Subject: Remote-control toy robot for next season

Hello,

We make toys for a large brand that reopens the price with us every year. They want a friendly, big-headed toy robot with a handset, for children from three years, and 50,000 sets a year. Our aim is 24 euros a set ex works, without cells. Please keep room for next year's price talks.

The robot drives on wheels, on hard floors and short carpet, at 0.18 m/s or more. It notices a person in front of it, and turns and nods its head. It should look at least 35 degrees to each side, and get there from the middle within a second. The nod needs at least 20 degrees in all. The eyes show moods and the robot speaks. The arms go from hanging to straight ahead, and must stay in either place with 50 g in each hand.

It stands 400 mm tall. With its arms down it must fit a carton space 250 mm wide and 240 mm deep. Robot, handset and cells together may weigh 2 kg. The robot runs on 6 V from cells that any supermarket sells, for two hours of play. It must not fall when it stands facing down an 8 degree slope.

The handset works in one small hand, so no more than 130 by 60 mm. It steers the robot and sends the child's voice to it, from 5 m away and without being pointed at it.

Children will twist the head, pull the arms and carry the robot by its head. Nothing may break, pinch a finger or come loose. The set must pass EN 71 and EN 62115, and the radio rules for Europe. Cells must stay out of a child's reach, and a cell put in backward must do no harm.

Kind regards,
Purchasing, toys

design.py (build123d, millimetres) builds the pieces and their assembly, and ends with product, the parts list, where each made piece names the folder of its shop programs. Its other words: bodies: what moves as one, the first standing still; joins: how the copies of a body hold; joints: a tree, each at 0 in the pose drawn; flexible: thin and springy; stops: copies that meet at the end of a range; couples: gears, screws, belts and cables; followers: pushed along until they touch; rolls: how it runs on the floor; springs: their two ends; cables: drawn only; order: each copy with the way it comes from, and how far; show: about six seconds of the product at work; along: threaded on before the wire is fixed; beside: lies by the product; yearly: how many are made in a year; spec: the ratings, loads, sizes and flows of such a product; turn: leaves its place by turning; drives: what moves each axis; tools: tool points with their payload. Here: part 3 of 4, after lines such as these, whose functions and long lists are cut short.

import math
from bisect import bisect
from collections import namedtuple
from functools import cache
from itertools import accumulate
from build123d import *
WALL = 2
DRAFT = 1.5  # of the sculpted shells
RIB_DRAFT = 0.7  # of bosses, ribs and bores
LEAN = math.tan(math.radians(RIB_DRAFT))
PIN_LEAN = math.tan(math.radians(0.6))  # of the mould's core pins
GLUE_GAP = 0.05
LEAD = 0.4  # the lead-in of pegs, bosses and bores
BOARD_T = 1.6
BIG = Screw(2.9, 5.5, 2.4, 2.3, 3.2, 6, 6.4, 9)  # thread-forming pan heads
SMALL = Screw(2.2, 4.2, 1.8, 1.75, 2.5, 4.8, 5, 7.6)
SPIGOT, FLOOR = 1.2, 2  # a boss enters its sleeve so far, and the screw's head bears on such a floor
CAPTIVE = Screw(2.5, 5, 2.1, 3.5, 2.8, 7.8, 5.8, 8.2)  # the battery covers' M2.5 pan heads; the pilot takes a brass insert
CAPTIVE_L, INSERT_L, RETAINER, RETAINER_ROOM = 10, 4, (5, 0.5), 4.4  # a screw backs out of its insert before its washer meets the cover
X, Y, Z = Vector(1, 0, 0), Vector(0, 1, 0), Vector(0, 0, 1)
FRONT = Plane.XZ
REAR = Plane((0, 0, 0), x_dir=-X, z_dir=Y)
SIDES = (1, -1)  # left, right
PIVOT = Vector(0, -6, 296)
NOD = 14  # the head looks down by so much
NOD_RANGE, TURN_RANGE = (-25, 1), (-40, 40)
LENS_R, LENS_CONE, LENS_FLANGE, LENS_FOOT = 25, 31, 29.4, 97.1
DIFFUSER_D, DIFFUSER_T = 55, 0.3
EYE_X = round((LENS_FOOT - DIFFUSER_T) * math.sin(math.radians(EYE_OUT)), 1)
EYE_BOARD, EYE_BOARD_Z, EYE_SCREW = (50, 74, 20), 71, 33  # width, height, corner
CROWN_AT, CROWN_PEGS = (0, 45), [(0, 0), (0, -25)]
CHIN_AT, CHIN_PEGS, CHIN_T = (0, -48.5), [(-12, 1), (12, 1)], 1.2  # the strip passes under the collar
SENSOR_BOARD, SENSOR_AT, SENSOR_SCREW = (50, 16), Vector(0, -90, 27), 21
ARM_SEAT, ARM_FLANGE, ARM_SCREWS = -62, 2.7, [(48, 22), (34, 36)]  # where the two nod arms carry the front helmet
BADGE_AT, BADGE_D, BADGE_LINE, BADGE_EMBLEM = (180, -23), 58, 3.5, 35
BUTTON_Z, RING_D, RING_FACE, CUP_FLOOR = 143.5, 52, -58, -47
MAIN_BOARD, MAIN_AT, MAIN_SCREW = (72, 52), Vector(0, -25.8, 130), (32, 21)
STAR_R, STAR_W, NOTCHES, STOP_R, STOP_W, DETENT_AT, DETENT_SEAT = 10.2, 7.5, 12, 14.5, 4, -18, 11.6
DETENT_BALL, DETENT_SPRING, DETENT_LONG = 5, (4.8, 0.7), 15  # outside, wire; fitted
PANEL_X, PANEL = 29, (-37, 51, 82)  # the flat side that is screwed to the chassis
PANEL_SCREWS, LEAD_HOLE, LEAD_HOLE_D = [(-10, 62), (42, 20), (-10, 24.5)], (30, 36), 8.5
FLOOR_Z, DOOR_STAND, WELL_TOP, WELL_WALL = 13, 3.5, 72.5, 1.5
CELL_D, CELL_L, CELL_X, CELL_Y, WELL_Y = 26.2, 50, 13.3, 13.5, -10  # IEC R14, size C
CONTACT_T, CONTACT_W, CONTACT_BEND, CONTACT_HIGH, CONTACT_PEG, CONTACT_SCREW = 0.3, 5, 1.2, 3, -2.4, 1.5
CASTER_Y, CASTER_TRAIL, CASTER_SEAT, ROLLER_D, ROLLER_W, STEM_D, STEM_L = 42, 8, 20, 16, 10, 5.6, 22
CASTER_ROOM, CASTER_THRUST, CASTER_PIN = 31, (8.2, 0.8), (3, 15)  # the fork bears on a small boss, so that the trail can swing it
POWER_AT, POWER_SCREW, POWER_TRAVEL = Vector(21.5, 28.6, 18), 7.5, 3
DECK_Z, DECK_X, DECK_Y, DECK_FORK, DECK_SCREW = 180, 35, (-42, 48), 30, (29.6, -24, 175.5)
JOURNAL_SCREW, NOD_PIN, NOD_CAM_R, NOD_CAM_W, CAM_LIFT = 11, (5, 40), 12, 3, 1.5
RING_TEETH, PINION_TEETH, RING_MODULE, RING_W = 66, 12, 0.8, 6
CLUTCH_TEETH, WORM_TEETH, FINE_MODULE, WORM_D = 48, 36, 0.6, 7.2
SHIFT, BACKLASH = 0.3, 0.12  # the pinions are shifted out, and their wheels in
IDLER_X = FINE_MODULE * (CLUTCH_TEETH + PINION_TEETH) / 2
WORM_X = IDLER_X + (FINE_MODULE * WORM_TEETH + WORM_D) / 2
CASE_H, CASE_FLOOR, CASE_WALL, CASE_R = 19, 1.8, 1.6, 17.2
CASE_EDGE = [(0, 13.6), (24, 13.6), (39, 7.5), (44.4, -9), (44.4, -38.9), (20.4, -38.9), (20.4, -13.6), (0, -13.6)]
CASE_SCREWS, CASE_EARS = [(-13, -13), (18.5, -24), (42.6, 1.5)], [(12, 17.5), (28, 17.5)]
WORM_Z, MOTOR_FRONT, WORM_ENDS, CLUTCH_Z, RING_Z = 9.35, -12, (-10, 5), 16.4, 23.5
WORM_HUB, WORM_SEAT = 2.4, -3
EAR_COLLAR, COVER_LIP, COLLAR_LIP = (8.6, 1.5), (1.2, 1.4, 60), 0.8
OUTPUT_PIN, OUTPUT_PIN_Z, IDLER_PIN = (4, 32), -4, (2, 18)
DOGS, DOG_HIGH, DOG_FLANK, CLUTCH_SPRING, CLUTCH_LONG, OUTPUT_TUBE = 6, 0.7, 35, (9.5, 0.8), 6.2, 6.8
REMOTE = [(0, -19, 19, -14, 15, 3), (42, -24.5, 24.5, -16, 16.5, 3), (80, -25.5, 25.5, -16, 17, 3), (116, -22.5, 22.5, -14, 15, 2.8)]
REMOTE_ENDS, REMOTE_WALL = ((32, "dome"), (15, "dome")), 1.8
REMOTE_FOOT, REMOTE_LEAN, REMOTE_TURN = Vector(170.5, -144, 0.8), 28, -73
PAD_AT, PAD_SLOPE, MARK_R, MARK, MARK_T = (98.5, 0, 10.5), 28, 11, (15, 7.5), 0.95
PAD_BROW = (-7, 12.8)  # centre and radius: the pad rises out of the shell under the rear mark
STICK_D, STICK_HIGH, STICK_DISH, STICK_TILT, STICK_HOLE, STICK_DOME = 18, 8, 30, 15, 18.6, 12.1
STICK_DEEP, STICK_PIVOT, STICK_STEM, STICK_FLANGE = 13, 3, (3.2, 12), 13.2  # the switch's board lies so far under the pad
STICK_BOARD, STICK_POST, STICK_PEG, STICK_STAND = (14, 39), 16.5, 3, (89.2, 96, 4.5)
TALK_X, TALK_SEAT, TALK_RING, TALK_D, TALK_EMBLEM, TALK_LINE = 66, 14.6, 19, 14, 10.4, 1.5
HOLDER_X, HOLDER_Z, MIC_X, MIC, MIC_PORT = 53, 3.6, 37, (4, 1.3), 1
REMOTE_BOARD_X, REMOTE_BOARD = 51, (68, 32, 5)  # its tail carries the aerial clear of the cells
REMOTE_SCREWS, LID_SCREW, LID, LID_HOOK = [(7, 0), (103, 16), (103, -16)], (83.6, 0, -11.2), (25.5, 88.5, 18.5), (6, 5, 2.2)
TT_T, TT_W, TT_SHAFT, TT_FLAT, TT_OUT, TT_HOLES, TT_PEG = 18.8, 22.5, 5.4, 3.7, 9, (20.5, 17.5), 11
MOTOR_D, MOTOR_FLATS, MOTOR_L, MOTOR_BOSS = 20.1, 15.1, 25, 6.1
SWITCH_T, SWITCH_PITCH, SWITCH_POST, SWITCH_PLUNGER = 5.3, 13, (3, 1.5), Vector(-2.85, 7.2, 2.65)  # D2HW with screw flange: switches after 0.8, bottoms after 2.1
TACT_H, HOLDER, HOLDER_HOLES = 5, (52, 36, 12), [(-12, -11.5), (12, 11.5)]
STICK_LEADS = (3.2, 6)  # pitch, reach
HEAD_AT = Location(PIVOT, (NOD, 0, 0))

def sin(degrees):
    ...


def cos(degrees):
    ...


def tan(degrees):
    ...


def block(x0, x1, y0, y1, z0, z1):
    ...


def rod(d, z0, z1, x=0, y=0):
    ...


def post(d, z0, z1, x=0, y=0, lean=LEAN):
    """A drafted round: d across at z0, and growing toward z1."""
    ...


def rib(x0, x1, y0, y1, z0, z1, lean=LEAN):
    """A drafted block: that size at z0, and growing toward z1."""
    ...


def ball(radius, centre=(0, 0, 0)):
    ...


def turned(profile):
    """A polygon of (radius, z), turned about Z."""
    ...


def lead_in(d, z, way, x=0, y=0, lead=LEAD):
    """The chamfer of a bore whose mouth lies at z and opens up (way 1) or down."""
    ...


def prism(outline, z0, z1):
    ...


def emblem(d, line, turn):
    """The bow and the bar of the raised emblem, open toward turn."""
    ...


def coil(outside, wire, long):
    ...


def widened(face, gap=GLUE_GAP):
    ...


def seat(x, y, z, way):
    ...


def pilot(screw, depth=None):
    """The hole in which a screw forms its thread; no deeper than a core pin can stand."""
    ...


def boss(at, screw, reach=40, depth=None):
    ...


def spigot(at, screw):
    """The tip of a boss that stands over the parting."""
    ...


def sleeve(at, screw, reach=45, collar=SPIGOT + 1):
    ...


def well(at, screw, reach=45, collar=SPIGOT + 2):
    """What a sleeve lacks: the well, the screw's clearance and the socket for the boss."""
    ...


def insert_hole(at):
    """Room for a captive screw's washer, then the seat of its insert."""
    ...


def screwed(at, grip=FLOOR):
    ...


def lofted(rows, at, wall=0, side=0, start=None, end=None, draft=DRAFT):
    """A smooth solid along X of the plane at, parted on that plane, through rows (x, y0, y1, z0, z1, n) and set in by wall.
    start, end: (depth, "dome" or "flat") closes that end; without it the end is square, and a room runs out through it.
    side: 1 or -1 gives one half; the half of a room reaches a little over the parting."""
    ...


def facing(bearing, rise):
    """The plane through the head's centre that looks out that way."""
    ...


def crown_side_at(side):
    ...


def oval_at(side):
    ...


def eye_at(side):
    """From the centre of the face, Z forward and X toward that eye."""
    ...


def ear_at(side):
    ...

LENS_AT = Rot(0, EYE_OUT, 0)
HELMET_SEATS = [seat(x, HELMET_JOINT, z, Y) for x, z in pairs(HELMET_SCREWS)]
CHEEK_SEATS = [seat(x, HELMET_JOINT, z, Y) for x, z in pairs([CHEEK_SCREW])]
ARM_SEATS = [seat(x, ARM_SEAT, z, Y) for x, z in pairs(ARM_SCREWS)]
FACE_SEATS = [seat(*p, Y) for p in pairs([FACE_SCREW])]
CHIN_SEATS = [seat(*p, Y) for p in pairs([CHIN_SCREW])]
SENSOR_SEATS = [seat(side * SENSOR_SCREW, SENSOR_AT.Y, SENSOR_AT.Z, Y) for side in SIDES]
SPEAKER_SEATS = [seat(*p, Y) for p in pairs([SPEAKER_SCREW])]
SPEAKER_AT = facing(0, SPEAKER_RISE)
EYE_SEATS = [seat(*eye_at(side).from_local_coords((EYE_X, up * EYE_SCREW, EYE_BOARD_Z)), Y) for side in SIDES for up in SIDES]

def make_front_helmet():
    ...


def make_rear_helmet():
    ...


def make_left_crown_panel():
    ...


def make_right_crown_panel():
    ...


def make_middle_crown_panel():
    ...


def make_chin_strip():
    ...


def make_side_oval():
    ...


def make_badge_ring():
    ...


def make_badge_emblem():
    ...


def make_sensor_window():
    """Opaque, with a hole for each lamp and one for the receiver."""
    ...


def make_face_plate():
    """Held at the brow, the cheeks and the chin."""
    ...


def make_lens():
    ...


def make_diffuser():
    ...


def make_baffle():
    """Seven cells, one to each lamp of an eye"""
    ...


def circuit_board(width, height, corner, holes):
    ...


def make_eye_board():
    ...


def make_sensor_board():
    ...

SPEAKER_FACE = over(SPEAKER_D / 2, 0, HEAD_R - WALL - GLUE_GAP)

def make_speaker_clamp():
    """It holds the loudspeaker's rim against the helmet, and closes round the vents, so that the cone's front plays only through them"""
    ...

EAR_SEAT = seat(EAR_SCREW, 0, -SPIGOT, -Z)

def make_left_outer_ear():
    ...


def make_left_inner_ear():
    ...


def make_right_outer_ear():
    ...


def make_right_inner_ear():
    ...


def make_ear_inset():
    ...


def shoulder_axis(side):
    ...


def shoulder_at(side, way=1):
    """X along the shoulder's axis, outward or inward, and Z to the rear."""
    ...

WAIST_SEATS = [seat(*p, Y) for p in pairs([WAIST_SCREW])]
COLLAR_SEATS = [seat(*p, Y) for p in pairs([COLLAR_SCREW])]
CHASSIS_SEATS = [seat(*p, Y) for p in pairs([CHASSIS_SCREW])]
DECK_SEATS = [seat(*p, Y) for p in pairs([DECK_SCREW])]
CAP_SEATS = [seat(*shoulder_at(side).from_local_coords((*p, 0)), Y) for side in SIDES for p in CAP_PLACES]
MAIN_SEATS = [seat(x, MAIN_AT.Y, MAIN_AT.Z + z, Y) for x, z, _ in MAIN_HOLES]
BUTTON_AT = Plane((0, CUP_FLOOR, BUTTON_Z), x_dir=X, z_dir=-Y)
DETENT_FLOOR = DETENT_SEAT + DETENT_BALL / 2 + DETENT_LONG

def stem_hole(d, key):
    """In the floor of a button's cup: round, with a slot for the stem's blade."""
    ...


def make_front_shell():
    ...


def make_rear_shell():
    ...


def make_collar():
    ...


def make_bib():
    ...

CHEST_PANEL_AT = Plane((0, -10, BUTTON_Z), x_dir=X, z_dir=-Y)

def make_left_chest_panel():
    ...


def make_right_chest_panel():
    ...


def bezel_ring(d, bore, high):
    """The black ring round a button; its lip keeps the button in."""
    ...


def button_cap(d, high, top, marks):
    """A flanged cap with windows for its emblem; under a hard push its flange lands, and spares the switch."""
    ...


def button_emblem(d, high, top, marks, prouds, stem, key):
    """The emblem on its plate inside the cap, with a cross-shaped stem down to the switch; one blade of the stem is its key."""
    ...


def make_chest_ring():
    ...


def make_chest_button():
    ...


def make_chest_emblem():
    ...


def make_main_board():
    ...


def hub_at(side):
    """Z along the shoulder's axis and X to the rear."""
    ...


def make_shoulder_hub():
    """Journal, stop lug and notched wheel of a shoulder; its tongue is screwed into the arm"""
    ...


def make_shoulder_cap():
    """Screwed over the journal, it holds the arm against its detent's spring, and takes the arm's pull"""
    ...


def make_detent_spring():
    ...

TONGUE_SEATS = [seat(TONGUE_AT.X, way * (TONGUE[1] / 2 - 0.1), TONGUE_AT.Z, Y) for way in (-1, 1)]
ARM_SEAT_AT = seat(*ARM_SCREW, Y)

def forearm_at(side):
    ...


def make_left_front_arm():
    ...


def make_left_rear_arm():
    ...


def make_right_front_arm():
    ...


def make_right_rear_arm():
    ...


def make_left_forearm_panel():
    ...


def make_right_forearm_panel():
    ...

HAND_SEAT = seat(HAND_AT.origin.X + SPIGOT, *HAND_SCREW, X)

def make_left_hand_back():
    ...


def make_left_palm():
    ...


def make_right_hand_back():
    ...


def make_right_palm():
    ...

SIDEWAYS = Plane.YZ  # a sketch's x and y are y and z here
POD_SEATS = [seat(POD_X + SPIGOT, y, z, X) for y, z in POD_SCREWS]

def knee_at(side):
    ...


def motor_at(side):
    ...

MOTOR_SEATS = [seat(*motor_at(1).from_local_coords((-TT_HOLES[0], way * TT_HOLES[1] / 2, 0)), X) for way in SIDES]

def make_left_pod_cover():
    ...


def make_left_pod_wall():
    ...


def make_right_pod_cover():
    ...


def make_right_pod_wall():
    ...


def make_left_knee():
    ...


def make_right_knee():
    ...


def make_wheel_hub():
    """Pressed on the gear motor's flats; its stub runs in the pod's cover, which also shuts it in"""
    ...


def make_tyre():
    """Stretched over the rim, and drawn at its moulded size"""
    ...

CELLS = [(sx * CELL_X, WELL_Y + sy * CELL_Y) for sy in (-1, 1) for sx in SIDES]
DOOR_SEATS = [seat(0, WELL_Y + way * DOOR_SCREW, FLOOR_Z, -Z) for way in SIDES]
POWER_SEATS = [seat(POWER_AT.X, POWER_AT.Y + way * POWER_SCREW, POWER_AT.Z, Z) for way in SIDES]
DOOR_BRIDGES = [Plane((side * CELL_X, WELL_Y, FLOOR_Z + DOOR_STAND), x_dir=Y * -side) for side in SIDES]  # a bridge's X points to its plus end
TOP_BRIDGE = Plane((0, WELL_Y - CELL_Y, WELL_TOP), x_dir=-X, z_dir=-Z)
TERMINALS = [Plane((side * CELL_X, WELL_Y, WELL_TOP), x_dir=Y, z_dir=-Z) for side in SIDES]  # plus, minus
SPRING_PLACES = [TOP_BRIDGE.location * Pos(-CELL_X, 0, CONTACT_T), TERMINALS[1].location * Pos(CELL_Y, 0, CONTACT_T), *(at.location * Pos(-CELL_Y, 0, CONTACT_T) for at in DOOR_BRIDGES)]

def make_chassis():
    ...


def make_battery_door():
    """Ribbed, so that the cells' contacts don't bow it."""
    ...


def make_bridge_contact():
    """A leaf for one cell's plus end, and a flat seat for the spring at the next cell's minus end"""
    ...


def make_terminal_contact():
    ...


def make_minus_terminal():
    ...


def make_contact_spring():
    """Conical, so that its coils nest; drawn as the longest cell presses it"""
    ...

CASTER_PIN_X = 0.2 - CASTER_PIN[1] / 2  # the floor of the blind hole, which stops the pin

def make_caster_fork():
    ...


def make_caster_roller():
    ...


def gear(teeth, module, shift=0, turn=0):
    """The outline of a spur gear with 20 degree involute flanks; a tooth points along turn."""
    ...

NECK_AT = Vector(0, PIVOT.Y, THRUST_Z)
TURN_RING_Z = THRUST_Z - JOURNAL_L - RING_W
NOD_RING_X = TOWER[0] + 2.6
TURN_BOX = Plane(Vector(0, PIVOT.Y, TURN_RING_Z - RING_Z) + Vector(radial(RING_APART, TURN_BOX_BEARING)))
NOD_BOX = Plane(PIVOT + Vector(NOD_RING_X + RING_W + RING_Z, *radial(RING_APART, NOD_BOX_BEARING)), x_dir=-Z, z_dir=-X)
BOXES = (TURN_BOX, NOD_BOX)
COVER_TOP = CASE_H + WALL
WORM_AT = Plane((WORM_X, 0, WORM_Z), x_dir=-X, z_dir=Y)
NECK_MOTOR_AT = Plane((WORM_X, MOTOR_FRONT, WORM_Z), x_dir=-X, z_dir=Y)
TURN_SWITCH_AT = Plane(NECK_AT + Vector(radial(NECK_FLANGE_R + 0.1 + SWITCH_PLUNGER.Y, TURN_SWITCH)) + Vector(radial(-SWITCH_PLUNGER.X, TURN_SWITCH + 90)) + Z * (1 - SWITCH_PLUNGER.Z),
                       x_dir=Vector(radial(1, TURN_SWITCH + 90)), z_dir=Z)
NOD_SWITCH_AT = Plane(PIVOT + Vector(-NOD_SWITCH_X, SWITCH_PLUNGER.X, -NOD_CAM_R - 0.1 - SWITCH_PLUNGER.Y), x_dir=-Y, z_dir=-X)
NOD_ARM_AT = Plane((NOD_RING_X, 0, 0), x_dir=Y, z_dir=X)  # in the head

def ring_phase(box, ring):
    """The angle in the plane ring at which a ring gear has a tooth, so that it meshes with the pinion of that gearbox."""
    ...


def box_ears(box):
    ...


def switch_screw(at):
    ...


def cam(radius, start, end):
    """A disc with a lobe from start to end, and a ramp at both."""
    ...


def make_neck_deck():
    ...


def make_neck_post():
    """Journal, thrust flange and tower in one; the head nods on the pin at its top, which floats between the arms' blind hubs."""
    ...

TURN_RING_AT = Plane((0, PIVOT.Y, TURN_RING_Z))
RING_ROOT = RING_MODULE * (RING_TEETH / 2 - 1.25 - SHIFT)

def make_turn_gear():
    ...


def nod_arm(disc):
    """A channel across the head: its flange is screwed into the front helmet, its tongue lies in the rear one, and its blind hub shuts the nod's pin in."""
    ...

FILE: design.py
def make_nod_gear():
    phase = ring_phase(NOD_BOX, Plane(HEAD_AT * NOD_ARM_AT.location))
    return nod_arm(prism(gear(RING_TEETH, RING_MODULE, -SHIFT, phase), 0, RING_W) - post(2 * RING_ROOT - 3.6, WALL, RING_W + 1))


def make_nod_cam():
    """The right arm; its lobe presses the switch while the head looks up."""
    return mirror(nod_arm(prism(cam(NOD_CAM_R, -90 - NOD + 5, -90 - NOD - NOD_RANGE[0] + 28), 0, NOD_CAM_W)), Plane.XY)


def case_outline(inset):
    with BuildSketch() as outline:
        Polygon(*CASE_EDGE[::-1], align=None)
        Circle(CASE_R)
        fillet([v for v in outline.vertices() if v.X > 20.1 and (v.X > 21 or v.Y < -20)], 2.4)
        if inset:
            offset(amount=-inset)
    return Pos(0, 0, CASE_H) * outline.face()


def case_form(inset, floor):
    return Solid.extrude_taper(case_outline(inset), Z * (floor - CASE_H), RIB_DRAFT)


def case_notches():
    """For the motor's boss and for its terminals."""
    rear = MOTOR_FRONT - MOTOR_L
    return [rib(WORM_X - a, WORM_X + a, y - 3, y + 3, WORM_Z - drop, CASE_H + 1) for a, y, drop in ((MOTOR_BOSS / 2 + 0.05, MOTOR_FRONT, MOTOR_BOSS / 2 + 0.05), (7.6, rear - 1, 3.4))]


def make_gearbox_case():
    with BuildPart() as case:
        add(case_form(0, 0))
        add(case_form(CASE_WALL, CASE_FLOOR), mode=Mode.SUBTRACT)
        add([post(SMALL.boss, 0, CASE_H, x, y) for x, y in CASE_SCREWS])
        add([post(7.4, 3, 1), post(7.4, OUTPUT_PIN_Z - 1.4, 1), post(5, WORM_Z - 2.3, 1, IDLER_X), rib(WORM_X - 8.3, WORM_X + 10.9, MOTOR_FRONT + 0.25, MOTOR_FRONT + 1.5, CASE_H - 2, 1)])
        add([*case_notches(), rod(OUTPUT_PIN[0] - 0.05, OUTPUT_PIN_Z, 5), rod(IDLER_PIN[0] - 0.03, CASE_FLOOR + 0.1, 9, IDLER_X), *(Pos(x, y, CASE_H) * pilot(SMALL) for x, y in CASE_SCREWS)], mode=Mode.SUBTRACT)
        add([lead_in(OUTPUT_PIN[0], 3, 1), lead_in(IDLER_PIN[0], WORM_Z - 2.3, 1, IDLER_X, lead=0.3)], mode=Mode.SUBTRACT)
    return case.part


OUTPUT_JOURNAL = RING_MODULE * (PINION_TEETH + 2 + 2 * SHIFT) + 0.1


def make_gearbox_cover():
    """Its lip centres the case, and the collars on its ears fit the two bosses that carry it: so the pinion's mesh needs no setting."""
    (collar, high), (thick, deep, start), bore = EAR_COLLAR, COVER_LIP, CASE_R - CASE_WALL - 0.03
    with BuildPart() as cover:
        with BuildSketch(Plane.XY.offset(CASE_H)):
            add(case_outline(0))
            with Locations(CASE_SCREWS):
                Circle(3)
            with Locations([(x, y - 3) for x, y in CASE_EARS]):
                SlotOverall(collar + 6.4, collar + 0.4, rotation=90)
            for places, d in ((CASE_SCREWS, SMALL.clear), (CASE_EARS, BIG.clear), ([(0, 0)], OUTPUT_JOURNAL + 0.35)):
                with Locations(places):
                    Circle(d / 2, mode=Mode.SUBTRACT)
        extrude(amount=WALL)
        add([rod(collar, COVER_TOP, COVER_TOP + high, x, y) - rod(BIG.boss + 0.15, COVER_TOP, COVER_TOP + high, x, y) for x, y in CASE_EARS])
        with BuildSketch(Plane.XZ.rotated((0, 0, start))):
            Polygon((bore - thick, CASE_H), (bore - thick, CASE_H - deep), (bore - LEAD, CASE_H - deep), (bore, CASE_H - deep + LEAD), (bore, CASE_H), align=None)
        revolve(axis=Axis.Z, revolution_arc=360 - 2 * start)
        add(rod(IDLER_PIN[0] + 0.1, CASE_H, CASE_H + 1, IDLER_X), mode=Mode.SUBTRACT)  # shuts the idler's pin in
        pad = WORM_Z + MOTOR_FLATS / 2 + 0.03  # two ribs hold the motor down
        add([block(WORM_X + side * 4 - 0.6, WORM_X + side * 4 + 0.6, MOTOR_FRONT - 18, MOTOR_FRONT - 2, pad, CASE_H + 1) for side in SIDES])
    return cover.part


def make_worm():
    """One start, right-handed, pressed on the motor's knurled shaft as far as its blind bore goes."""
    (z0, z1), lead = WORM_ENDS, math.pi * FINE_MODULE
    tip, root = WORM_D / 2 + FINE_MODULE, WORM_D / 2 - 1.25 * FINE_MODULE
    half = lambda r: lead / 4 + (r - WORM_D / 2) * tan(20)
    space = Wire.make_polygon([(r, 0, way * half(r)) for r, way in ((root, -1), (tip + 0.1, -1), (tip + 0.1, 1), (root, 1))])
    turn = Solid.sweep(Face(space), Edge.make_helix(lead, lead, WORM_D / 2), is_frenet=True)
    with BuildPart() as worm:
        add(Rot(0, 0, 90) * turned([(0, z0), (tip, z0), (tip, z1), (0, z1)]))
        for k in range(math.ceil((z0 + WORM_HUB) / lead), math.ceil(z1 / lead) + 1):
            add(Pos(0, 0, k * lead) * turn, mode=Mode.SUBTRACT)
        add([rod(1.92, z0, WORM_SEAT), lead_in(1.92, z0, -1, lead=0.3), post(2.4, WORM_SEAT + 1, z1)], mode=Mode.SUBTRACT)
    return worm.part


def make_idler():
    """Worm wheel and pinion in one."""
    with BuildPart() as idler:
        add(prism(gear(WORM_TEETH, FINE_MODULE), WORM_Z - 2, WORM_Z + 2))
        add(rod(FINE_MODULE * WORM_TEETH - 4.6, WORM_Z - 2, WORM_Z) - rod(5.4, WORM_Z - 2, WORM_Z), mode=Mode.SUBTRACT)
        add(prism(gear(PINION_TEETH, FINE_MODULE, SHIFT, 180 / PINION_TEETH), WORM_Z + 1, CASE_H - 0.3))
        add(rod(2.2, 0, CASE_H), mode=Mode.SUBTRACT)
    return idler.part


def dogs(gap=0):
    """Ridges that ride out of their grooves when the head is forced."""
    foot = (DOG_HIGH + 0.3) / tan(DOG_FLANK)
    ridge = Solid.extrude(Face(Wire.make_polygon([(5 - 4 * gap, y, CLUTCH_Z + z + gap) for y, z in ((-foot, -0.3), (foot, -0.3), (0, DOG_HIGH))])), X * (3 + 8 * gap))
    return [Rot(0, 0, 360 * k / DOGS) * ridge for k in range(DOGS)]


def make_clutch_wheel():
    with BuildPart() as wheel:
        add(prism(gear(CLUTCH_TEETH, FINE_MODULE, -SHIFT), CLUTCH_Z - 4, CLUTCH_Z))
        add(rod(FINE_MODULE * CLUTCH_TEETH - 5, CLUTCH_Z - 4, CLUTCH_Z - 2) - rod(10.4, 0, CLUTCH_Z), mode=Mode.SUBTRACT)
        add(dogs())
        add(rod(OUTPUT_TUBE + 0.5, 0, CASE_H), mode=Mode.SUBTRACT)
    return wheel.part


COLLAR_Z = CLUTCH_Z - 4 - CLUTCH_LONG
TUBE_END = COLLAR_Z - 3 + COLLAR_LIP


def make_output_pinion():
    with BuildPart() as pinion:
        add([post(OUTPUT_TUBE, TUBE_END, CLUTCH_Z), rod(17.6, CLUTCH_Z, CASE_H - 0.3), post(OUTPUT_JOURNAL, COVER_TOP + 1.6, CLUTCH_Z + 1)])
        add(prism(gear(PINION_TEETH, RING_MODULE, SHIFT), COVER_TOP, COVER_TOP + 8.4))
        add([*dogs(0.03), post(OUTPUT_PIN[0] + 0.15, OUTPUT_PIN_Z + OUTPUT_PIN[1] + 0.2, 0, lean=PIN_LEAN)], mode=Mode.SUBTRACT)  # blind, to shut its pin in
    return pinion.part


def make_clutch_collar():
    """The spring's seat, welded ultrasonically to the pinion's tube until its lip lands, which sets the preload; its shear joint is drawn as a tight fit"""
    with BuildPart() as collar:
        add(rod(10.6, COLLAR_Z - 3, COLLAR_Z))
        add([post(OUTPUT_TUBE - 0.08, TUBE_END, COLLAR_Z), lead_in(OUTPUT_TUBE, COLLAR_Z, 1, lead=0.3), rod(OUTPUT_PIN[0] + 0.8, 0, COLLAR_Z)], mode=Mode.SUBTRACT)
    return collar.part


def make_clutch_spring():
    return coil(*CLUTCH_SPRING, CLUTCH_LONG)


# ================================================================ handset: X along it, Z to the front
PAD = Plane(PAD_AT, x_dir=(cos(PAD_SLOPE), 0, -sin(PAD_SLOPE)), z_dir=(sin(PAD_SLOPE), 0, cos(PAD_SLOPE)))
TALK_AT = Plane((TALK_X, 0, TALK_SEAT))
STICK_SEAT = PAD.offset(-STICK_DEEP)
REMOTE_SEATS = [seat(x, y, -SPIGOT, -Z) for x, y in REMOTE_SCREWS]
LID_SEAT = seat(*LID_SCREW, -Z)
HOLDER_AT = Plane((HOLDER_X, 0, HOLDER_Z), x_dir=X, z_dir=-Z)
HOLDER_SEATS = [seat(HOLDER_X + x, -y, HOLDER_Z + BOARD_T, -Z) for x, y in HOLDER_HOLES]
MARKS = [PAD.location * Rot(0, 0, 90 * k) * Pos(MARK_R, 0, 0.15) for k in range(4)]
PAD_DRAFT = PAD_SLOPE + 2  # what is sunk into the sloping pad, or stands on its back, opens by so much
STICK_HOLES = [(0, side * STICK_POST, STICK_PEG) for side in SIDES]
TALK_HIGH, TALK_TOP, TALK_KEY = 5.4, 1.2, 5


@cache
def remote_form(wall, side):
    half = lofted(REMOTE, Plane.XY, wall, side, *REMOTE_ENDS)
    brow = PAD * post(2 * (PAD_BROW[1] - wall), 1, -6, PAD_BROW[0], lean=tan(20))
    return half + brow - PAD * block(-40, 40, -40, 40, -wall, 30) if side > 0 else half


def mark_form(gap=0):
    """An arrow that follows the stick's hole; it stands only 0.15 proud, so that no nail gets under it."""
    wide, long = MARK
    with BuildSketch() as mark:
        with BuildLine():
            Polyline((-1.2, -wide / 2), (long, 0), (-1.2, wide / 2))
            ThreePointArc((-1.2, wide / 2), (0, 0), (-1.2, -wide / 2))
        make_face()
        fillet(mark.vertices(), 0.6)
    rims = [Pos(0, 0, z) * widened(mark.face(), gap + z * tan(PAD_DRAFT) + 0.01) for z in (-MARK_T - gap, 0)]
    return Solid.make_loft(rims, ruled=True)


def lid_outline(gap=0):
    x0, x1, half = LID
    with BuildSketch() as outline:
        with Locations(((x0 + x1) / 2, 0)):
            RectangleRounded(x1 - x0 + 2 * gap, 2 * (half + gap), 5 + gap)
    return outline.face()


def talk_cup(wall=0):
    return TALK_AT * post(TALK_RING + 0.1 + 2 * wall, -wall, 10)


@cache
def make_remote_front():
    duct_foot, hole, inside = HOLDER_Z + BOARD_T + MIC[1] + 0.3, STICK_HOLE / 2, remote_form(REMOTE_WALL / 2, 1) + block(80, 105, -21, 21, -6, 1)
    posts = [talk_cup(1.2), post(MIC[0] + 0.8, duct_foot, 25, MIC_X), *(boss(at, SMALL) for at in REMOTE_SEATS), *(boss(at, BIG) for at in HOLDER_SEATS)]
    with BuildPart() as shell:
        add(remote_form(0, 1))
        add(remote_form(REMOTE_WALL, 1) - posts, mode=Mode.SUBTRACT)
        add([spigot(at, SMALL) for at in REMOTE_SEATS])
        for u, v, d in STICK_HOLES:  # two posts with pegs locate the stick's board
            add((post(d + 1.8, -5, 20, STICK_SEAT.origin.X, v) & inside) - STICK_SEAT * block(-9, 9, -30, 30, -9, 0))
            add(STICK_SEAT * post(d - 0.1, 0, -BOARD_T, u, v, -tan(PAD_DRAFT)))
        add([talk_cup(), TALK_AT * stem_hole(6, TALK_KEY), PAD * post(2 * hole, -REMOTE_WALL, 1, lean=tan(PAD_DRAFT))], mode=Mode.SUBTRACT)
        add([post(2.4, duct_foot + 7.5, duct_foot - 1, MIC_X), rod(MIC_PORT, duct_foot, 25, MIC_X)], mode=Mode.SUBTRACT)  # the microphone's duct and port
        add([at * mark_form(GLUE_GAP) for at in MARKS], mode=Mode.SUBTRACT)
    return shell.part


@cache
def make_remote_back():
    """Its stand backs the stick's board, and carries the boss for the lid's screw."""
    (x0, x1, half), (x, _, z) = STICK_STAND, LID_SCREW
    stand = (rib(x0, x1, -half, half, 5, -25) - rib(x0 + 1.3, x1 - 1.3, 1.3 - half, half - 1.3, 6, -26, -LEAN)) - STICK_SEAT * block(-20, 20, -20, 20, -BOARD_T, 20)
    top = z + RETAINER_ROOM + INSERT_L + 0.6
    with BuildPart() as shell:
        add(remote_form(0, -1))
        add(remote_form(REMOTE_WALL, -1) - [sleeve(at, SMALL) for at in REMOTE_SEATS], mode=Mode.SUBTRACT)
        add([lid_window(0.25), *(well(at, SMALL) for at in REMOTE_SEATS)], mode=Mode.SUBTRACT)
        add(stand - (block(80, 120, -20, 20, -30, -6) - remote_form(REMOTE_WALL / 2, -1)))
        add([post(CAPTIVE.boss, top, z, x), *(rib(x + 1, x0 + 0.6, side * 2, side * 3.2, top - 1, z) for side in SIDES)])
        add(insert_hole(LID_SEAT), mode=Mode.SUBTRACT)
    return shell.part


def lid_window(gap=0):
    return Solid.extrude_taper(Pos(0, 0, -25) * lid_outline(gap + 0.3), Z * 24, DRAFT)


@cache
def make_remote_lid():
    """Two tongues hook under the back's wall, and one captive screw shuts it."""
    (y, wide, long), end = LID_HOOK, LID[0]
    layer = ((remote_form(REMOTE_WALL / 2, -1) & lid_window()) + remote_form(REMOTE_WALL + 0.1, -1)) - remote_form(REMOTE_WALL + 1.4, -1)
    with BuildPart() as lid:
        add(remote_form(0, -1) & lid_window())
        add(remote_form(REMOTE_WALL, -1) - sleeve(LID_SEAT, CAPTIVE, collar=0), mode=Mode.SUBTRACT)
        add([layer & block(end - long, end + 3, side * y - wide / 2, side * y + wide / 2, -20, -5) for side in SIDES])
        add(well(LID_SEAT, CAPTIVE), mode=Mode.SUBTRACT)
    return lid.part


def make_direction_mark():
    return mark_form()


STICK_STOP = math.degrees(math.acos((STICK_DEEP - STICK_PIVOT - REMOTE_WALL) / STICK_FLANGE)) + STICK_TILT + 0.3  # from the stem to the flange's edge
STICK_LEDGE = STICK_PIVOT - STICK_DEEP + STICK_FLANGE * cos(STICK_STOP)

def make_stick_cap():
    """Dished for the thumb, and pressed on the switch's stem. It goes in from behind: the flange of its dome keeps it in, and ends its tilt."""
    r, pivot, (stem, long) = STICK_D / 2, STICK_PIVOT - STICK_DEEP, STICK_STEM
    tip, foot, shell = long - STICK_DEEP, pivot + 4.5, STICK_DOME - 1.3
    with BuildPart() as cap:
        with BuildSketch(Plane.XZ) as outline:
            Polygon((0, foot), (3, foot), (3.6, STICK_HIGH - 3), (r, STICK_HIGH - 2.6), (r, STICK_HIGH), (0, STICK_HIGH), align=None)
            fillet(outline.vertices().group_by(Axis.X)[-1], 1)
            with Locations((0, STICK_HIGH + STICK_DISH - 0.8)):
                Circle(STICK_DISH, mode=Mode.SUBTRACT)
        revolve(axis=Axis.Z)
        with BuildSketch(Plane.XZ):
            with Locations((0, pivot)):
                Circle(STICK_DOME)
            with Locations((0, STICK_LEDGE)):
                Rectangle(STICK_FLANGE * sin(STICK_STOP), 1.2, align=(Align.MIN, Align.MAX))
            with Locations((0, pivot)):
                Circle(shell, mode=Mode.SUBTRACT)
            with Locations((2, STICK_LEDGE - 1.2)):
                Rectangle(20, 20, align=Align.MIN, mode=Mode.INTERSECT)
        revolve(axis=Axis.Z)
        add([rod(stem - 0.06, foot, tip), lead_in(stem, foot, -1, lead=0.3), post(2.2, STICK_HIGH - 2.8, tip)], mode=Mode.SUBTRACT)
    return cap.part


def make_talk_ring():
    return bezel_ring(TALK_RING, TALK_D, TALK_HIGH - 0.6)


def make_talk_button():
    return button_cap(TALK_D, TALK_HIGH, TALK_TOP, emblem(TALK_EMBLEM, TALK_LINE, -90))


def make_talk_emblem():
    return button_emblem(TALK_EMBLEM - 0.4, TALK_HIGH, TALK_TOP, emblem(TALK_EMBLEM, TALK_LINE, -90), (0.6, 0.6), HOLDER_Z + BOARD_T + TACT_H - TALK_SEAT, TALK_KEY)


REMOTE_HOLES = [(HOLDER_X - REMOTE_BOARD_X + x, -y, BIG.clear) for x, y in HOLDER_HOLES]


def make_remote_board():
    return circuit_board(*REMOTE_BOARD, REMOTE_HOLES)


def make_stick_board():
    return circuit_board(*STICK_BOARD, 2, STICK_HOLES)


# ================================================================ bought parts
def cross_recess(screw):
    return [block(-a, a, -b, b, screw.high / 2, screw.high) for a, b in ((screw.d / 2, screw.d / 10), (screw.d / 10, screw.d / 2))]


def make_screw(screw, long):
    r, head = screw.d / 2, screw.head / 2
    with BuildPart() as pan:
        add(turned([(0, -long), (0.2 * r, -long), (r, 0.8 * screw.d - long), (r, 0), (head, 0), (head, 0.55 * screw.high), (0.65 * head, screw.high), (0, screw.high)]))
        add(cross_recess(screw), mode=Mode.SUBTRACT)
    return pan.part


def make_countersunk_screw():
    return turned([(0, -9.5), (0.3, -9.5), (BIG.d / 2, -7.2), (BIG.d / 2, -1.3), (2.75, 0), (0, 0)])


def make_captive_screw():
    r, head = CAPTIVE.d / 2, CAPTIVE.head / 2
    with BuildPart() as pan:
        add(turned([(0, -CAPTIVE_L), (r - 0.3, -CAPTIVE_L), (r, 0.3 - CAPTIVE_L), (r, 0), (head, 0), (head, 0.45 * CAPTIVE.high), (0.6 * head, CAPTIVE.high), (0, CAPTIVE.high)]))
        add(cross_recess(CAPTIVE), mode=Mode.SUBTRACT)
    return pan.part


def make_insert():
    return rod(CAPTIVE.pilot, -INSERT_L, 0) - rod(CAPTIVE.d, -INSERT_L, 0)


def make_retainer():
    """It grips the screw's thread; its bore is drawn as stretched"""
    d, thick = RETAINER
    return coil(d, (d - CAPTIVE.d + 0.06) / 2, thick)


def make_pin(d, long):
    with BuildPart() as pin:
        add(rod(d, 0, long))
        chamfer(pin.edges().filter_by(GeomType.CIRCLE), d / 10)
    return pin.part


def make_ball():
    return ball(DETENT_BALL / 2)


def make_washer():
    return coil(7, 1.9, 0.5)


def make_cell(d, long, nub, high):
    r, top = d / 2, long - high
    return turned([(0, 0), (r - 0.4, 0), (r, 0.5), (r, top - 0.5), (r - 0.4, top), (nub / 2, top), (nub / 2, long), (0, long)])


def make_gear_motor_gearbox():
    with BuildPart() as box:
        with Locations((-7.5, 0, TT_T / 2)):
            Box(37.6, TT_W, TT_T)
        fillet(box.edges().filter_by(Axis.Z).group_by(Axis.X)[-1], 5)
        fillet(box.edges().filter_by(Axis.Z).group_by(Axis.X)[0], 1.5)
        chamfer(box.faces().sort_by(Axis.Z)[-1].edges() + box.faces().sort_by(Axis.Z)[0].edges(), 0.5)
        add([block(8.3, 14.3, -2.7, 2.7, TT_T / 2 - 1.5, TT_T / 2 + 1.5), rod(5.4, TT_T / 2 - 1.5, TT_T / 2 + 1.5, 14.3)])  # front lug
        add([rod(9, TT_T - 0.4, TT_T + 0.4), rod(4, -2, 0, -TT_PEG)])
        with Locations([(-16, side * (TT_W / 2 - 0.1), TT_T / 2) for side in SIDES]):
            Box(2, 1.8, 3)  # hooks for the strap
        add([rod(3, -1, 20, x, y) for x, y in ((14.3, 0), (-TT_HOLES[0], TT_HOLES[1] / 2), (-TT_HOLES[0], -TT_HOLES[1] / 2))] + [rod(TT_SHAFT + 0.2, -1, 20)], mode=Mode.SUBTRACT)
    return box.part


def make_gear_motor_can():
    with BuildPart() as can:
        with BuildSketch(Plane((-26.3, 0, TT_T / 2), x_dir=Y, z_dir=X)):
            Circle(10.1)
            Rectangle(21, MOTOR_FLATS, mode=Mode.INTERSECT)
        extrude(amount=-23.7)
        add(SIDEWAYS * rod(10, -51, -50, 0, TT_T / 2))
        with Locations([(-48, 0, TT_T / 2 + side * 8.2) for side in SIDES]):
            Box(0.4, 2.2, 2)  # solder tabs
    return can.part


def make_gear_motor_strap():
    with BuildPart() as strap:
        add(block(-53, -14, -TT_W / 2 - 0.9, TT_W / 2 + 0.9, TT_T / 2 - 2.7, TT_T / 2 + 2.7))
        add([block(-52, 0, -TT_W / 2 - 0.1, TT_W / 2 + 0.1, 0, TT_T), block(-17.2, -14.8, -20, 20, TT_T / 2 - 1.7, TT_T / 2 + 1.7)], mode=Mode.SUBTRACT)
    return strap.part


def make_gear_motor_shaft():
    with BuildPart() as shaft:
        with BuildSketch():
            Circle(TT_SHAFT / 2)
            Rectangle(TT_FLAT, TT_SHAFT, mode=Mode.INTERSECT)
        extrude(amount=TT_T + TT_OUT)
        add(rod(TT_SHAFT, 0.5, TT_T - 0.5))
    return shaft.part


def make_neck_motor():
    with BuildPart() as motor:
        for inset, top, long in ((0, 0, MOTOR_L - 5), (1, 5 - MOTOR_L, 5)):
            with BuildSketch(Plane.XY.offset(top)):
                Circle((MOTOR_D - inset) / 2)
                Rectangle(MOTOR_D + 1, MOTOR_FLATS - inset, mode=Mode.INTERSECT)
            extrude(amount=-long)
        fillet(motor.faces().sort_by(Axis.Z)[-1].edges(), 0.9)
        add([rod(MOTOR_BOSS, 0, 1.6), rod(MOTOR_BOSS, -MOTOR_L - 1.5, -MOTOR_L), *(block(x - 0.2, x + 0.2, -1, 1, -MOTOR_L - 3, -MOTOR_L) for x in (-6.6, 6.6))])
        add(rod(2.04, -2.6, 2), mode=Mode.SUBTRACT)
    return motor.part


def make_neck_motor_shaft():
    """Its knurl is left out"""
    return turned([(0, -2.5), (1, -2.5), (1, 8.8), (0.8, 9), (0, 9)])


def make_microswitch():
    with BuildPart() as case:
        with BuildSketch():
            SlotOverall(18.5, 5.5)
            with Locations((0, 1.75)):
                RectangleRounded(13.3, 6.5, 0.4)
            with Locations((SWITCH_PITCH / 2, 0)):
                Circle(3.3 / 2, mode=Mode.SUBTRACT)
        extrude(amount=SWITCH_T)
        add([rod(SWITCH_POST[0], -SWITCH_POST[1], 0, -SWITCH_PITCH / 2), *(block(x - 1, x + 1, -6, -2.7, 2.4, 2.9) for x in (-5.08, 0, 5.08))])
        add(Plane(SWITCH_PLUNGER, z_dir=Y) * rod(1.8, -5.6, 0), mode=Mode.SUBTRACT)
    return case.part


def make_microswitch_plunger():
    with BuildPart() as plunger:
        add(Plane(SWITCH_PLUNGER, z_dir=Y) * rod(1.7, -3.4, 0))
        fillet(plunger.edges().group_by(Axis.Y)[-1], 0.7)
    return plunger.part


def make_tact_switch():
    with BuildPart() as body:
        add([block(-3, 3, -3, 3, 0, 3.5), *(block(-4.5, 4.5, y - 0.35, y + 0.35, 0, 0.3) for y in (-2.25, 2.25))])
        add(rod(3.7, 2.2, 4), mode=Mode.SUBTRACT)
    return body.part


def make_tact_button():
    return rod(3.5, 2.7, TACT_H)


def make_power_switch():
    """A panel slide switch, its face down."""
    with BuildPart() as body:
        add([block(-2.9, 2.9, -5.4, 5.4, 0, 5), block(-2.9, 2.9, -9.75, 9.75, 0, 0.5), *(block(-0.9, 0.9, y - 0.2, y + 0.2, 5, 8) for y in (-3, 0, 3))])
        add([block(-1.6, 1.6, -1.5 - POWER_TRAVEL / 2, 1.5 + POWER_TRAVEL / 2, 0, 2), *(rod(SMALL.clear, 0, 1, 0, way * POWER_SCREW) for way in SIDES)], mode=Mode.SUBTRACT)
    return body.part


def make_power_slider():
    return block(-1.5, 1.5, POWER_TRAVEL / 2 - 1.5, POWER_TRAVEL / 2 + 1.5, -6, 1.9)


def make_stick_switch():
    with BuildPart() as body:
        add([block(-5, 5, -5, 5, 0, 4.6), *(block(x - 0.4, x + 0.4, -STICK_LEADS[1], STICK_LEADS[1], 0, 0.3) for x in (-STICK_LEADS[0], 0, STICK_LEADS[0]))])
        add([ball(2.3, Z * STICK_PIVOT), post(3.5, STICK_PIVOT, 5, lean=tan(STICK_TILT))], mode=Mode.SUBTRACT)
    return body.part


def make_stick_stem():
    return ball(2.2, Z * STICK_PIVOT) + rod(STICK_STEM[0], STICK_PIVOT, STICK_STEM[1])


def make_speaker():
    with BuildPart() as basket:
        add(turned([(0, -3), (16.3, -3), (16.6, -0.7), (17.4, -0.7), (17.4, 0), (20, 0), (20, -1.2), (17.1, -1.2), (16.7, -3.5), (8.5, -3.5), (8.5, -5.5), (0, -5.5)]))
        with PolarLocations(12.4, 6):
            Cylinder(1.75, 12, mode=Mode.SUBTRACT)
        add(block(-3.2, 3.2, -16, -9, -4.3, -3.5))  # terminals
    return basket.part


def make_speaker_cone():
    return turned([(17.38, -0.7), (17.38, -0.45), (15.2, -0.2), (13.8, -0.45), (6.1, -2.15), (0, -0.6), (0, -0.85), (6.1, -2.4), (13.8, -0.7), (15.2, -0.45), (16.6, -0.7)])


def make_microphone():
    with BuildPart() as can:
        add(rod(MIC[0], 0, MIC[1]))
        fillet(can.edges().group_by(Axis.Z)[-1], 0.25)
    return can.part


AAA_PLACES = [(11.5 * k, 1 if k % 2 else -1) for k in (-1, 0, 1)]


def make_cell_holder():
    long, wide, high = HOLDER
    with BuildPart() as tray:
        with BuildSketch():
            RectangleRounded(long, wide, 1)
        extrude(amount=high)
        add([block(1.5 - long / 2, long / 2 - 1.5, 1.1 - wide / 2, wide / 2 - 1.1, 1.5, high), block(-13, 13, -wide, wide, 6.2, high)], mode=Mode.SUBTRACT)
        add([block(-long / 2, long / 2, y - 0.55, y + 0.55, 1, 4.5) for y in (-5.75, 5.75)])
        add([SIDEWAYS * post(3.4, side * 22.15, side * 24.6, y, 6.7, 0.6) for y, _ in AAA_PLACES for side in SIDES])  # studs and springs
        with Locations([(x, y, 1.5) for x, y in HOLDER_HOLES]):
            CounterSinkHole(1.6, 2.8, counter_sink_angle=90)
    return tray.part


# ================================================================ the robot as it stands
def in_head(at=Plane.XY):
    return HEAD_AT * (at.location if isinstance(at, Plane) else at)


REMOTE_AT = Pos(REMOTE_FOOT) * Rot(0, 0, REMOTE_TURN) * Rot(-REMOTE_LEAN, 0, 0) * Plane((0, 0, 0), x_dir=Z, z_dir=-Y).location
EYES = [in_head(eye_at(side)) for side in SIDES]
SPEAKER_PLACE = in_head(SPEAKER_AT.offset(SPEAKER_FACE))
SENSOR_PLACE = in_head(Plane(SENSOR_AT + Y * BOARD_T, x_dir=X, z_dir=-Y))
MAIN_PLACE = Plane(MAIN_AT, x_dir=-X, z_dir=Y).location
CHEST_SWITCH = Plane((0, MAIN_AT.Y, BUTTON_Z), x_dir=X, z_dir=-Y).location
TALK_SWITCH = REMOTE_AT * Pos(TALK_X, 0, HOLDER_Z + BOARD_T)
CASTER_AT = Vector(0, CASTER_Y, CASTER_SEAT)
ROLLER_AT = Plane((0, CASTER_Y + CASTER_TRAIL, ROLLER_D / 2), z_dir=X)
DETENTS = [shoulder_at(side).origin + shoulder_axis(side) * DETENT_AT for side in SIDES]
MOTORS = [motor_at(side).location for side in SIDES]
CELL_PLACES = [Pos(x, y, FLOOR_Z + DOOR_STAND + CONTACT_HIGH + CELL_L / 2) * Rot(0 if x * (y - WELL_Y) > 0 else 180, 0, 0) * Pos(0, 0, -CELL_L / 2) for x, y in CELLS]
AAA_CELLS = [REMOTE_AT * HOLDER_AT.location * Location((-way * 22.15, y, 6.7), (0, 90 * way, 0)) for y, way in AAA_PLACES]
COVER_SEATS = [*(at.location for at in DOOR_SEATS), REMOTE_AT * LID_SEAT.location]
REMOTE_BOARD_AT = Plane((REMOTE_BOARD_X, 0, HOLDER_Z))
STICK_BOARD_AT = STICK_SEAT.offset(-BOARD_T)


def mirrored_seats(seats):
    flip = lambda v: Vector(-v.X, v.Y, v.Z)
    return seats + [Plane(flip(at.origin), z_dir=flip(at.z_dir)) for at in seats]


# Every screw but the countersunk and captive ones, by the joint that it closes: (size, length, places)
SCREWS = {
    "helmet": (BIG, 13, [in_head(screwed(at)) for at in HELMET_SEATS + CHEEK_SEATS]),
    "centre switch": (BIG, 13, [screwed(switch_screw(at), SWITCH_T) for at in (TURN_SWITCH_AT, NOD_SWITCH_AT)]),
    "tongue": (BIG, 16, [screwed(at) for at in mirrored_seats(TONGUE_SEATS[1:])]),
    "nod arm": (BIG, 9.5, [in_head(screwed(at, ARM_FLANGE - LEAN * (abs(at.origin.X) - NOD_RING_X))) for at in ARM_SEATS]),
    "nod box": (BIG, 9.5, [screwed(at) for at in box_ears(NOD_BOX)]),
    "turn box": (BIG, 9.5, [screwed(at) for at in box_ears(TURN_BOX)]),
    "waist": (BIG, 9.5, [screwed(at) for at in WAIST_SEATS]),
    "collar": (BIG, 9.5, [screwed(at) for at in COLLAR_SEATS]),
    "chassis": (BIG, 9.5, [screwed(at) for at in CHASSIS_SEATS]),
    "deck": (BIG, 9.5, [screwed(at) for at in DECK_SEATS]),
    "arm": (BIG, 9.5, [screwed(at) for at in mirrored_seats([ARM_SEAT_AT])]),
    "pod": (BIG, 9.5, [screwed(at) for at in mirrored_seats(POD_SEATS)]),
    "pod wall": (BIG, 9.5, [screwed(at) for at in mirrored_seats([seat(PANEL_X, y, z, X) for y, z in PANEL_SCREWS])]),
    "caster": (BIG, 9.5, [Pos(CASTER_AT + Z * (STEM_L + 0.5))]),
    "main board": (BIG, 8, [screwed(at, BOARD_T) for at in MAIN_SEATS]),
    "gear motor": (BIG, 25, [screwed(at, TT_T) for at in mirrored_seats(MOTOR_SEATS)]),
    "face": (SMALL, 6.5, [in_head(screwed(at)) for at in FACE_SEATS + CHIN_SEATS]),
    "eye": (SMALL, 6.5, [in_head(screwed(at, BOARD_T)) for at in EYE_SEATS]),
    "sensor": (SMALL, 6.5, [in_head(screwed(at, BOARD_T)) for at in SENSOR_SEATS]),
    "speaker": (SMALL, 6.5, [in_head(screwed(at)) for at in SPEAKER_SEATS]),
    "ear": (SMALL, 6.5, [in_head(ear_at(side)) * screwed(EAR_SEAT) for side in SIDES]),
    "hand": (SMALL, 6.5, [screwed(at) for at in mirrored_seats([HAND_SEAT])]),
    "shoulder cap": (SMALL, 6.5, [screwed(at) for at in CAP_SEATS]),
    "gearbox": (SMALL, 6.5, [box.location * Pos(x, y, COVER_TOP) for box in BOXES for x, y in CASE_SCREWS]),
    "turn gear": (SMALL, 6.5, [seat(0, PIVOT.Y + side * JOURNAL_SCREW, TURN_RING_Z + RING_W - 2.4, -Z).location for side in SIDES]),
    "power": (SMALL, 5, [screwed(at, 0.5) for at in POWER_SEATS]),
    "well contact": (SMALL, 5, [at.location * Pos(CONTACT_SCREW, 0, CONTACT_T) for at in (TOP_BRIDGE, *TERMINALS)]),
    "door contact": (SMALL, 5, [at.location * Pos(CONTACT_SCREW, 0, CONTACT_T) for at in DOOR_BRIDGES]),
    "remote": (SMALL, 6.5, [REMOTE_AT * screwed(at) for at in REMOTE_SEATS]),
}


def screws_of(size, long):
    screw = make_screw(size, long)
    return [place * screw for kind, length, places in SCREWS.values() if (kind, length) == (size, long) for place in places]


def copies(piece, places):
    return [(place.location if isinstance(place, Plane) else place) * piece for place in places]


if __name__ == "__main__":
    crown, oval_piece, inset, mark = make_left_crown_panel(), make_side_oval(), make_ear_inset(), make_direction_mark()
    switches, in_boxes = (TURN_SWITCH_AT, NOD_SWITCH_AT), lambda at: [box.location * at for box in BOXES]
    assembly = Compound(children=[
        Pos() * make_front_shell(),  # Front shell-1
        Pos() * make_rear_shell(),  # Rear shell-1
        Pos() * make_collar(),  # Collar-1
        Pos() * make_bib(),  # Bib-1
        CHEST_PANEL_AT.location * make_left_chest_panel(),  # Left chest panel-1
        CHEST_PANEL_AT.location * make_right_chest_panel(),  # Right chest panel-1
        BUTTON_AT.location * make_chest_ring(),  # Chest ring-1
        BUTTON_AT.location * make_chest_button(),  # Chest button-1
        BUTTON_AT.location * make_chest_emblem(),  # Chest emblem-1
        MAIN_PLACE * make_main_board(),  # Main board-1
        *copies(make_tact_switch(), (CHEST_SWITCH, TALK_SWITCH)),  # Tact switch
        *copies(make_tact_button(), (CHEST_SWITCH, TALK_SWITCH)),  # Tact button
        Pos() * make_chassis(),  # Chassis-1
        Pos() * make_battery_door(),  # Battery door-1
        *copies(make_bridge_contact(), (TOP_BRIDGE, *DOOR_BRIDGES)),  # Bridge contact
        TERMINALS[0].location * make_terminal_contact(),  # Terminal contact-1
        TERMINALS[1].location * make_minus_terminal(),  # Minus terminal-1
        *copies(make_contact_spring(), SPRING_PLACES),  # Contact spring
        *copies(make_cell(CELL_D, CELL_L, 7, 1.5), CELL_PLACES),  # C cell
        Pos(POWER_AT) * make_power_switch(),  # Power switch-1
        Pos(POWER_AT) * make_power_slider(),  # Power slider-1
        Pos(CASTER_AT) * make_caster_fork(),  # Caster fork-1
        ROLLER_AT.location * make_caster_roller(),  # Caster roller-1
        ROLLER_AT.offset(CASTER_PIN_X).location * make_pin(*CASTER_PIN),  # Caster pin-1
        Pos(CASTER_AT + Z * STEM_L) * make_washer(),  # Caster washer-1
        Pos() * make_left_pod_wall(),  # Left pod wall-1
        Pos() * make_right_pod_wall(),  # Right pod wall-1
        Pos() * make_left_pod_cover(),  # Left pod cover-1
        Pos() * make_right_pod_cover(),  # Right pod cover-1
        knee_at(1).location * make_left_knee(),  # Left knee-1
        knee_at(-1).location * make_right_knee(),  # Right knee-1
        *copies(make_gear_motor_gearbox(), MOTORS),  # Gear motor
        *copies(make_gear_motor_can(), MOTORS),  # Gear motor can
        *copies(make_gear_motor_strap(), MOTORS),  # Gear motor strap
        *copies(make_gear_motor_shaft(), MOTORS),  # Gear motor shaft
        *copies(make_wheel_hub(), MOTORS),  # Wheel hub
        *copies(make_tyre(), MOTORS),  # Tyre
        *copies(make_shoulder_hub(), map(hub_at, SIDES)),  # Shoulder hub
        *copies(make_shoulder_cap(), map(shoulder_at, SIDES)),  # Shoulder cap
        *copies(make_ball(), [Pos(p - Y * DETENT_SEAT) for p in DETENTS]),  # Detent ball
        *copies(make_detent_spring(), [Plane(p - Y * DETENT_FLOOR, z_dir=Y) for p in DETENTS]),  # Detent spring
        Pos() * make_left_front_arm(),  # Left front arm-1
        Pos() * make_left_rear_arm(),  # Left rear arm-1
        Pos() * make_right_front_arm(),  # Right front arm-1
        Pos() * make_right_rear_arm(),  # Right rear arm-1
        forearm_at(1).location * make_left_forearm_panel(),  # Left forearm panel-1
        forearm_at(-1).location * make_right_forearm_panel(),  # Right forearm panel-1
        Pos() * make_left_hand_back(),  # Left hand back-1
        Pos() * make_left_palm(),  # Left palm-1
        Pos() * make_right_hand_back(),  # Right hand back-1
        Pos() * make_right_palm(),  # Right palm-1
        Pos(0, PIVOT.Y, DECK_Z) * make_neck_deck(),  # Neck deck-1
        Pos(NECK_AT) * make_neck_post(),  # Neck post-1
        TURN_RING_AT.location * make_turn_gear(),  # Turn gear-1
        Plane(PIVOT - X * NOD_PIN[1] / 2, z_dir=X).location * make_pin(*NOD_PIN),  # Nod pin-1
        in_head(NOD_ARM_AT) * make_nod_gear(),  # Nod gear-1
        in_head(NOD_ARM_AT.offset(-2 * NOD_RING_X)) * make_nod_cam(),  # Nod cam-1
        *copies(make_microswitch(), switches),  # Microswitch
        *copies(make_microswitch_plunger(), switches),  # Microswitch plunger
        *copies(make_gearbox_case(), BOXES),  # Gearbox case
        *copies(make_gearbox_cover(), BOXES),  # Gearbox cover
        *copies(make_neck_motor(), in_boxes(NECK_MOTOR_AT.location)),  # Neck motor
        *copies(make_neck_motor_shaft(), in_boxes(NECK_MOTOR_AT.location)),  # Neck motor shaft
        *copies(make_worm(), in_boxes(WORM_AT.location)),  # Worm
        *copies(make_idler(), in_boxes(Pos(IDLER_X, 0, 0))),  # Idler
        *copies(make_pin(*IDLER_PIN), in_boxes(Pos(IDLER_X, 0, CASE_FLOOR + 0.1))),  # Idler pin
        *copies(make_clutch_wheel(), BOXES),  # Clutch wheel
        *copies(make_output_pinion(), BOXES),  # Output pinion
        *copies(make_clutch_collar(), BOXES),  # Clutch collar
        *copies(make_clutch_spring(), in_boxes(Pos(0, 0, COLLAR_Z))),  # Clutch spring
        *copies(make_pin(*OUTPUT_PIN), in_boxes(Pos(0, 0, OUTPUT_PIN_Z))),  # Output pin
        in_head() * make_front_helmet(),  # Front helmet-1
        in_head() * make_rear_helmet(),  # Rear helmet-1
        in_head() * make_face_plate(),  # Face plate-1
        *copies(make_lens(), [at * LENS_AT for at in EYES]),  # Lens
        *copies(make_diffuser(), [at * LENS_AT * Pos(0, 0, LENS_FOOT - DIFFUSER_T) for at in EYES]),  # Diffuser
        *copies(make_baffle(), [at * Pos(EYE_X, 0, EYE_BOARD_Z) for at in EYES]),  # Baffle
        *copies(make_eye_board(), [at * Pos(EYE_X, 0, EYE_BOARD_Z - BOARD_T) for at in EYES]),  # Eye board
        in_head(crown_side_at(1)) * crown,  # Left crown panel-1
        in_head(crown_side_at(-1)) * make_right_crown_panel(),  # Right crown panel-1
        in_head(facing(*CROWN_AT)) * make_middle_crown_panel(),  # Middle crown panel-1
        in_head(facing(*CHIN_AT)) * make_chin_strip(),  # Chin strip-1
        *copies(oval_piece, [in_head(oval_at(side)) for side in SIDES]),  # Side oval
        in_head(facing(*BADGE_AT)) * make_badge_ring(),  # Badge ring-1
        in_head(REAR) * make_badge_emblem(),  # Badge emblem-1
        in_head(FRONT) * make_sensor_window(),  # Sensor window-1
        SENSOR_PLACE * make_sensor_board(),  # Sensor board-1
        SPEAKER_PLACE * make_speaker(),  # Speaker-1
        SPEAKER_PLACE * make_speaker_cone(),  # Speaker cone-1
        in_head(SPEAKER_AT) * make_speaker_clamp(),  # Speaker clamp-1
        in_head(ear_at(1)) * make_left_outer_ear(),  # Left outer ear-1
        in_head(ear_at(1)) * make_left_inner_ear(),  # Left inner ear-1
        in_head(ear_at(-1)) * make_right_outer_ear(),  # Right outer ear-1
        in_head(ear_at(-1)) * make_right_inner_ear(),  # Right inner ear-1
        *copies(inset, [in_head(ear_at(side).offset(1)) for side in SIDES]),  # Ear inset
        REMOTE_AT * make_remote_front(),  # Remote front-1
        REMOTE_AT * make_remote_back(),  # Remote back-1
        REMOTE_AT * make_remote_lid(),  # Remote lid-1
        REMOTE_AT * MARKS[0] * mark,  # Forward mark-1
        REMOTE_AT * MARKS[1] * mark,  # Left mark-1
        REMOTE_AT * MARKS[2] * mark,  # Back mark-1
        REMOTE_AT * MARKS[3] * mark,  # Right mark-1
        REMOTE_AT * PAD.location * make_stick_cap(),  # Stick cap-1
        REMOTE_AT * STICK_SEAT.location * make_stick_switch(),  # Stick switch-1
        REMOTE_AT * STICK_SEAT.location * make_stick_stem(),  # Stick stem-1
        REMOTE_AT * TALK_AT.location * make_talk_ring(),  # Talk ring-1
        REMOTE_AT * TALK_AT.location * make_talk_button(),  # Talk button-1
        REMOTE_AT * TALK_AT.location * make_talk_emblem(),  # Talk emblem-1
        REMOTE_AT * STICK_BOARD_AT.location * make_stick_board(),  # Stick board-1
        REMOTE_AT * REMOTE_BOARD_AT.location * make_remote_board(),  # Remote board-1
        REMOTE_AT * Pos(MIC_X, 0, HOLDER_Z + BOARD_T) * make_microphone(),  # Microphone-1
        REMOTE_AT * HOLDER_AT.location * make_cell_holder(),  # Cell holder-1
        *copies(make_cell(10.3, 44.3, 3.7, 1.2), AAA_CELLS),  # AAA cell
        *copies(make_countersunk_screw(), [REMOTE_AT * screwed(at, BOARD_T + 1.5) for at in HOLDER_SEATS]),  # Countersunk screw
        *copies(make_captive_screw(), [at * Pos(0, 0, FLOOR) for at in COVER_SEATS]),  # Captive screw
        *copies(make_retainer(), [at * Pos(0, 0, 0.2 - RETAINER_ROOM) for at in COVER_SEATS]),  # Retaining washer
        *copies(make_insert(), [at * Pos(0, 0, -RETAINER_ROOM) for at in COVER_SEATS]),  # Insert
        *screws_of(BIG, 8),  # Board screw
        *screws_of(BIG, 9.5),  # Shell screw
        *screws_of(BIG, 13),  # Long screw
        *screws_of(BIG, 16),  # Shoulder screw
        *screws_of(BIG, 25),  # Motor screw
        *screws_of(SMALL, 5),  # Short screw
        *screws_of(SMALL, 6.5),  # Small screw
    ])


# ================================================================ the product
SCREW_NAMES = {(BIG, 8): "Board screw", (BIG, 9.5): "Shell screw", (BIG, 13): "Long screw", (BIG, 16): "Shoulder screw", (BIG, 25): "Motor screw",
               (SMALL, 5): "Short screw", (SMALL, 6.5): "Small screw"}


def screws(joint, part=0, parts=1):
    """The names of a joint's screws, or of one of its equal parts (left and right)."""
    size, long, places = SCREWS[joint]
    before = list(SCREWS)[: list(SCREWS).index(joint)]
    first, count = sum(len(SCREWS[j][2]) for j in before if SCREWS[j][:2] == (size, long)), len(places) // parts
    return [f"{SCREW_NAMES[size, long]}-{first + part * count + k + 1}" for k in range(count)]


def moulded(finish, *names, material="ABS", folder=None):
    return {name: {"folder": folder or name.lower().replace(" ", "_"), "material": material, "finish": finish} for name in names}
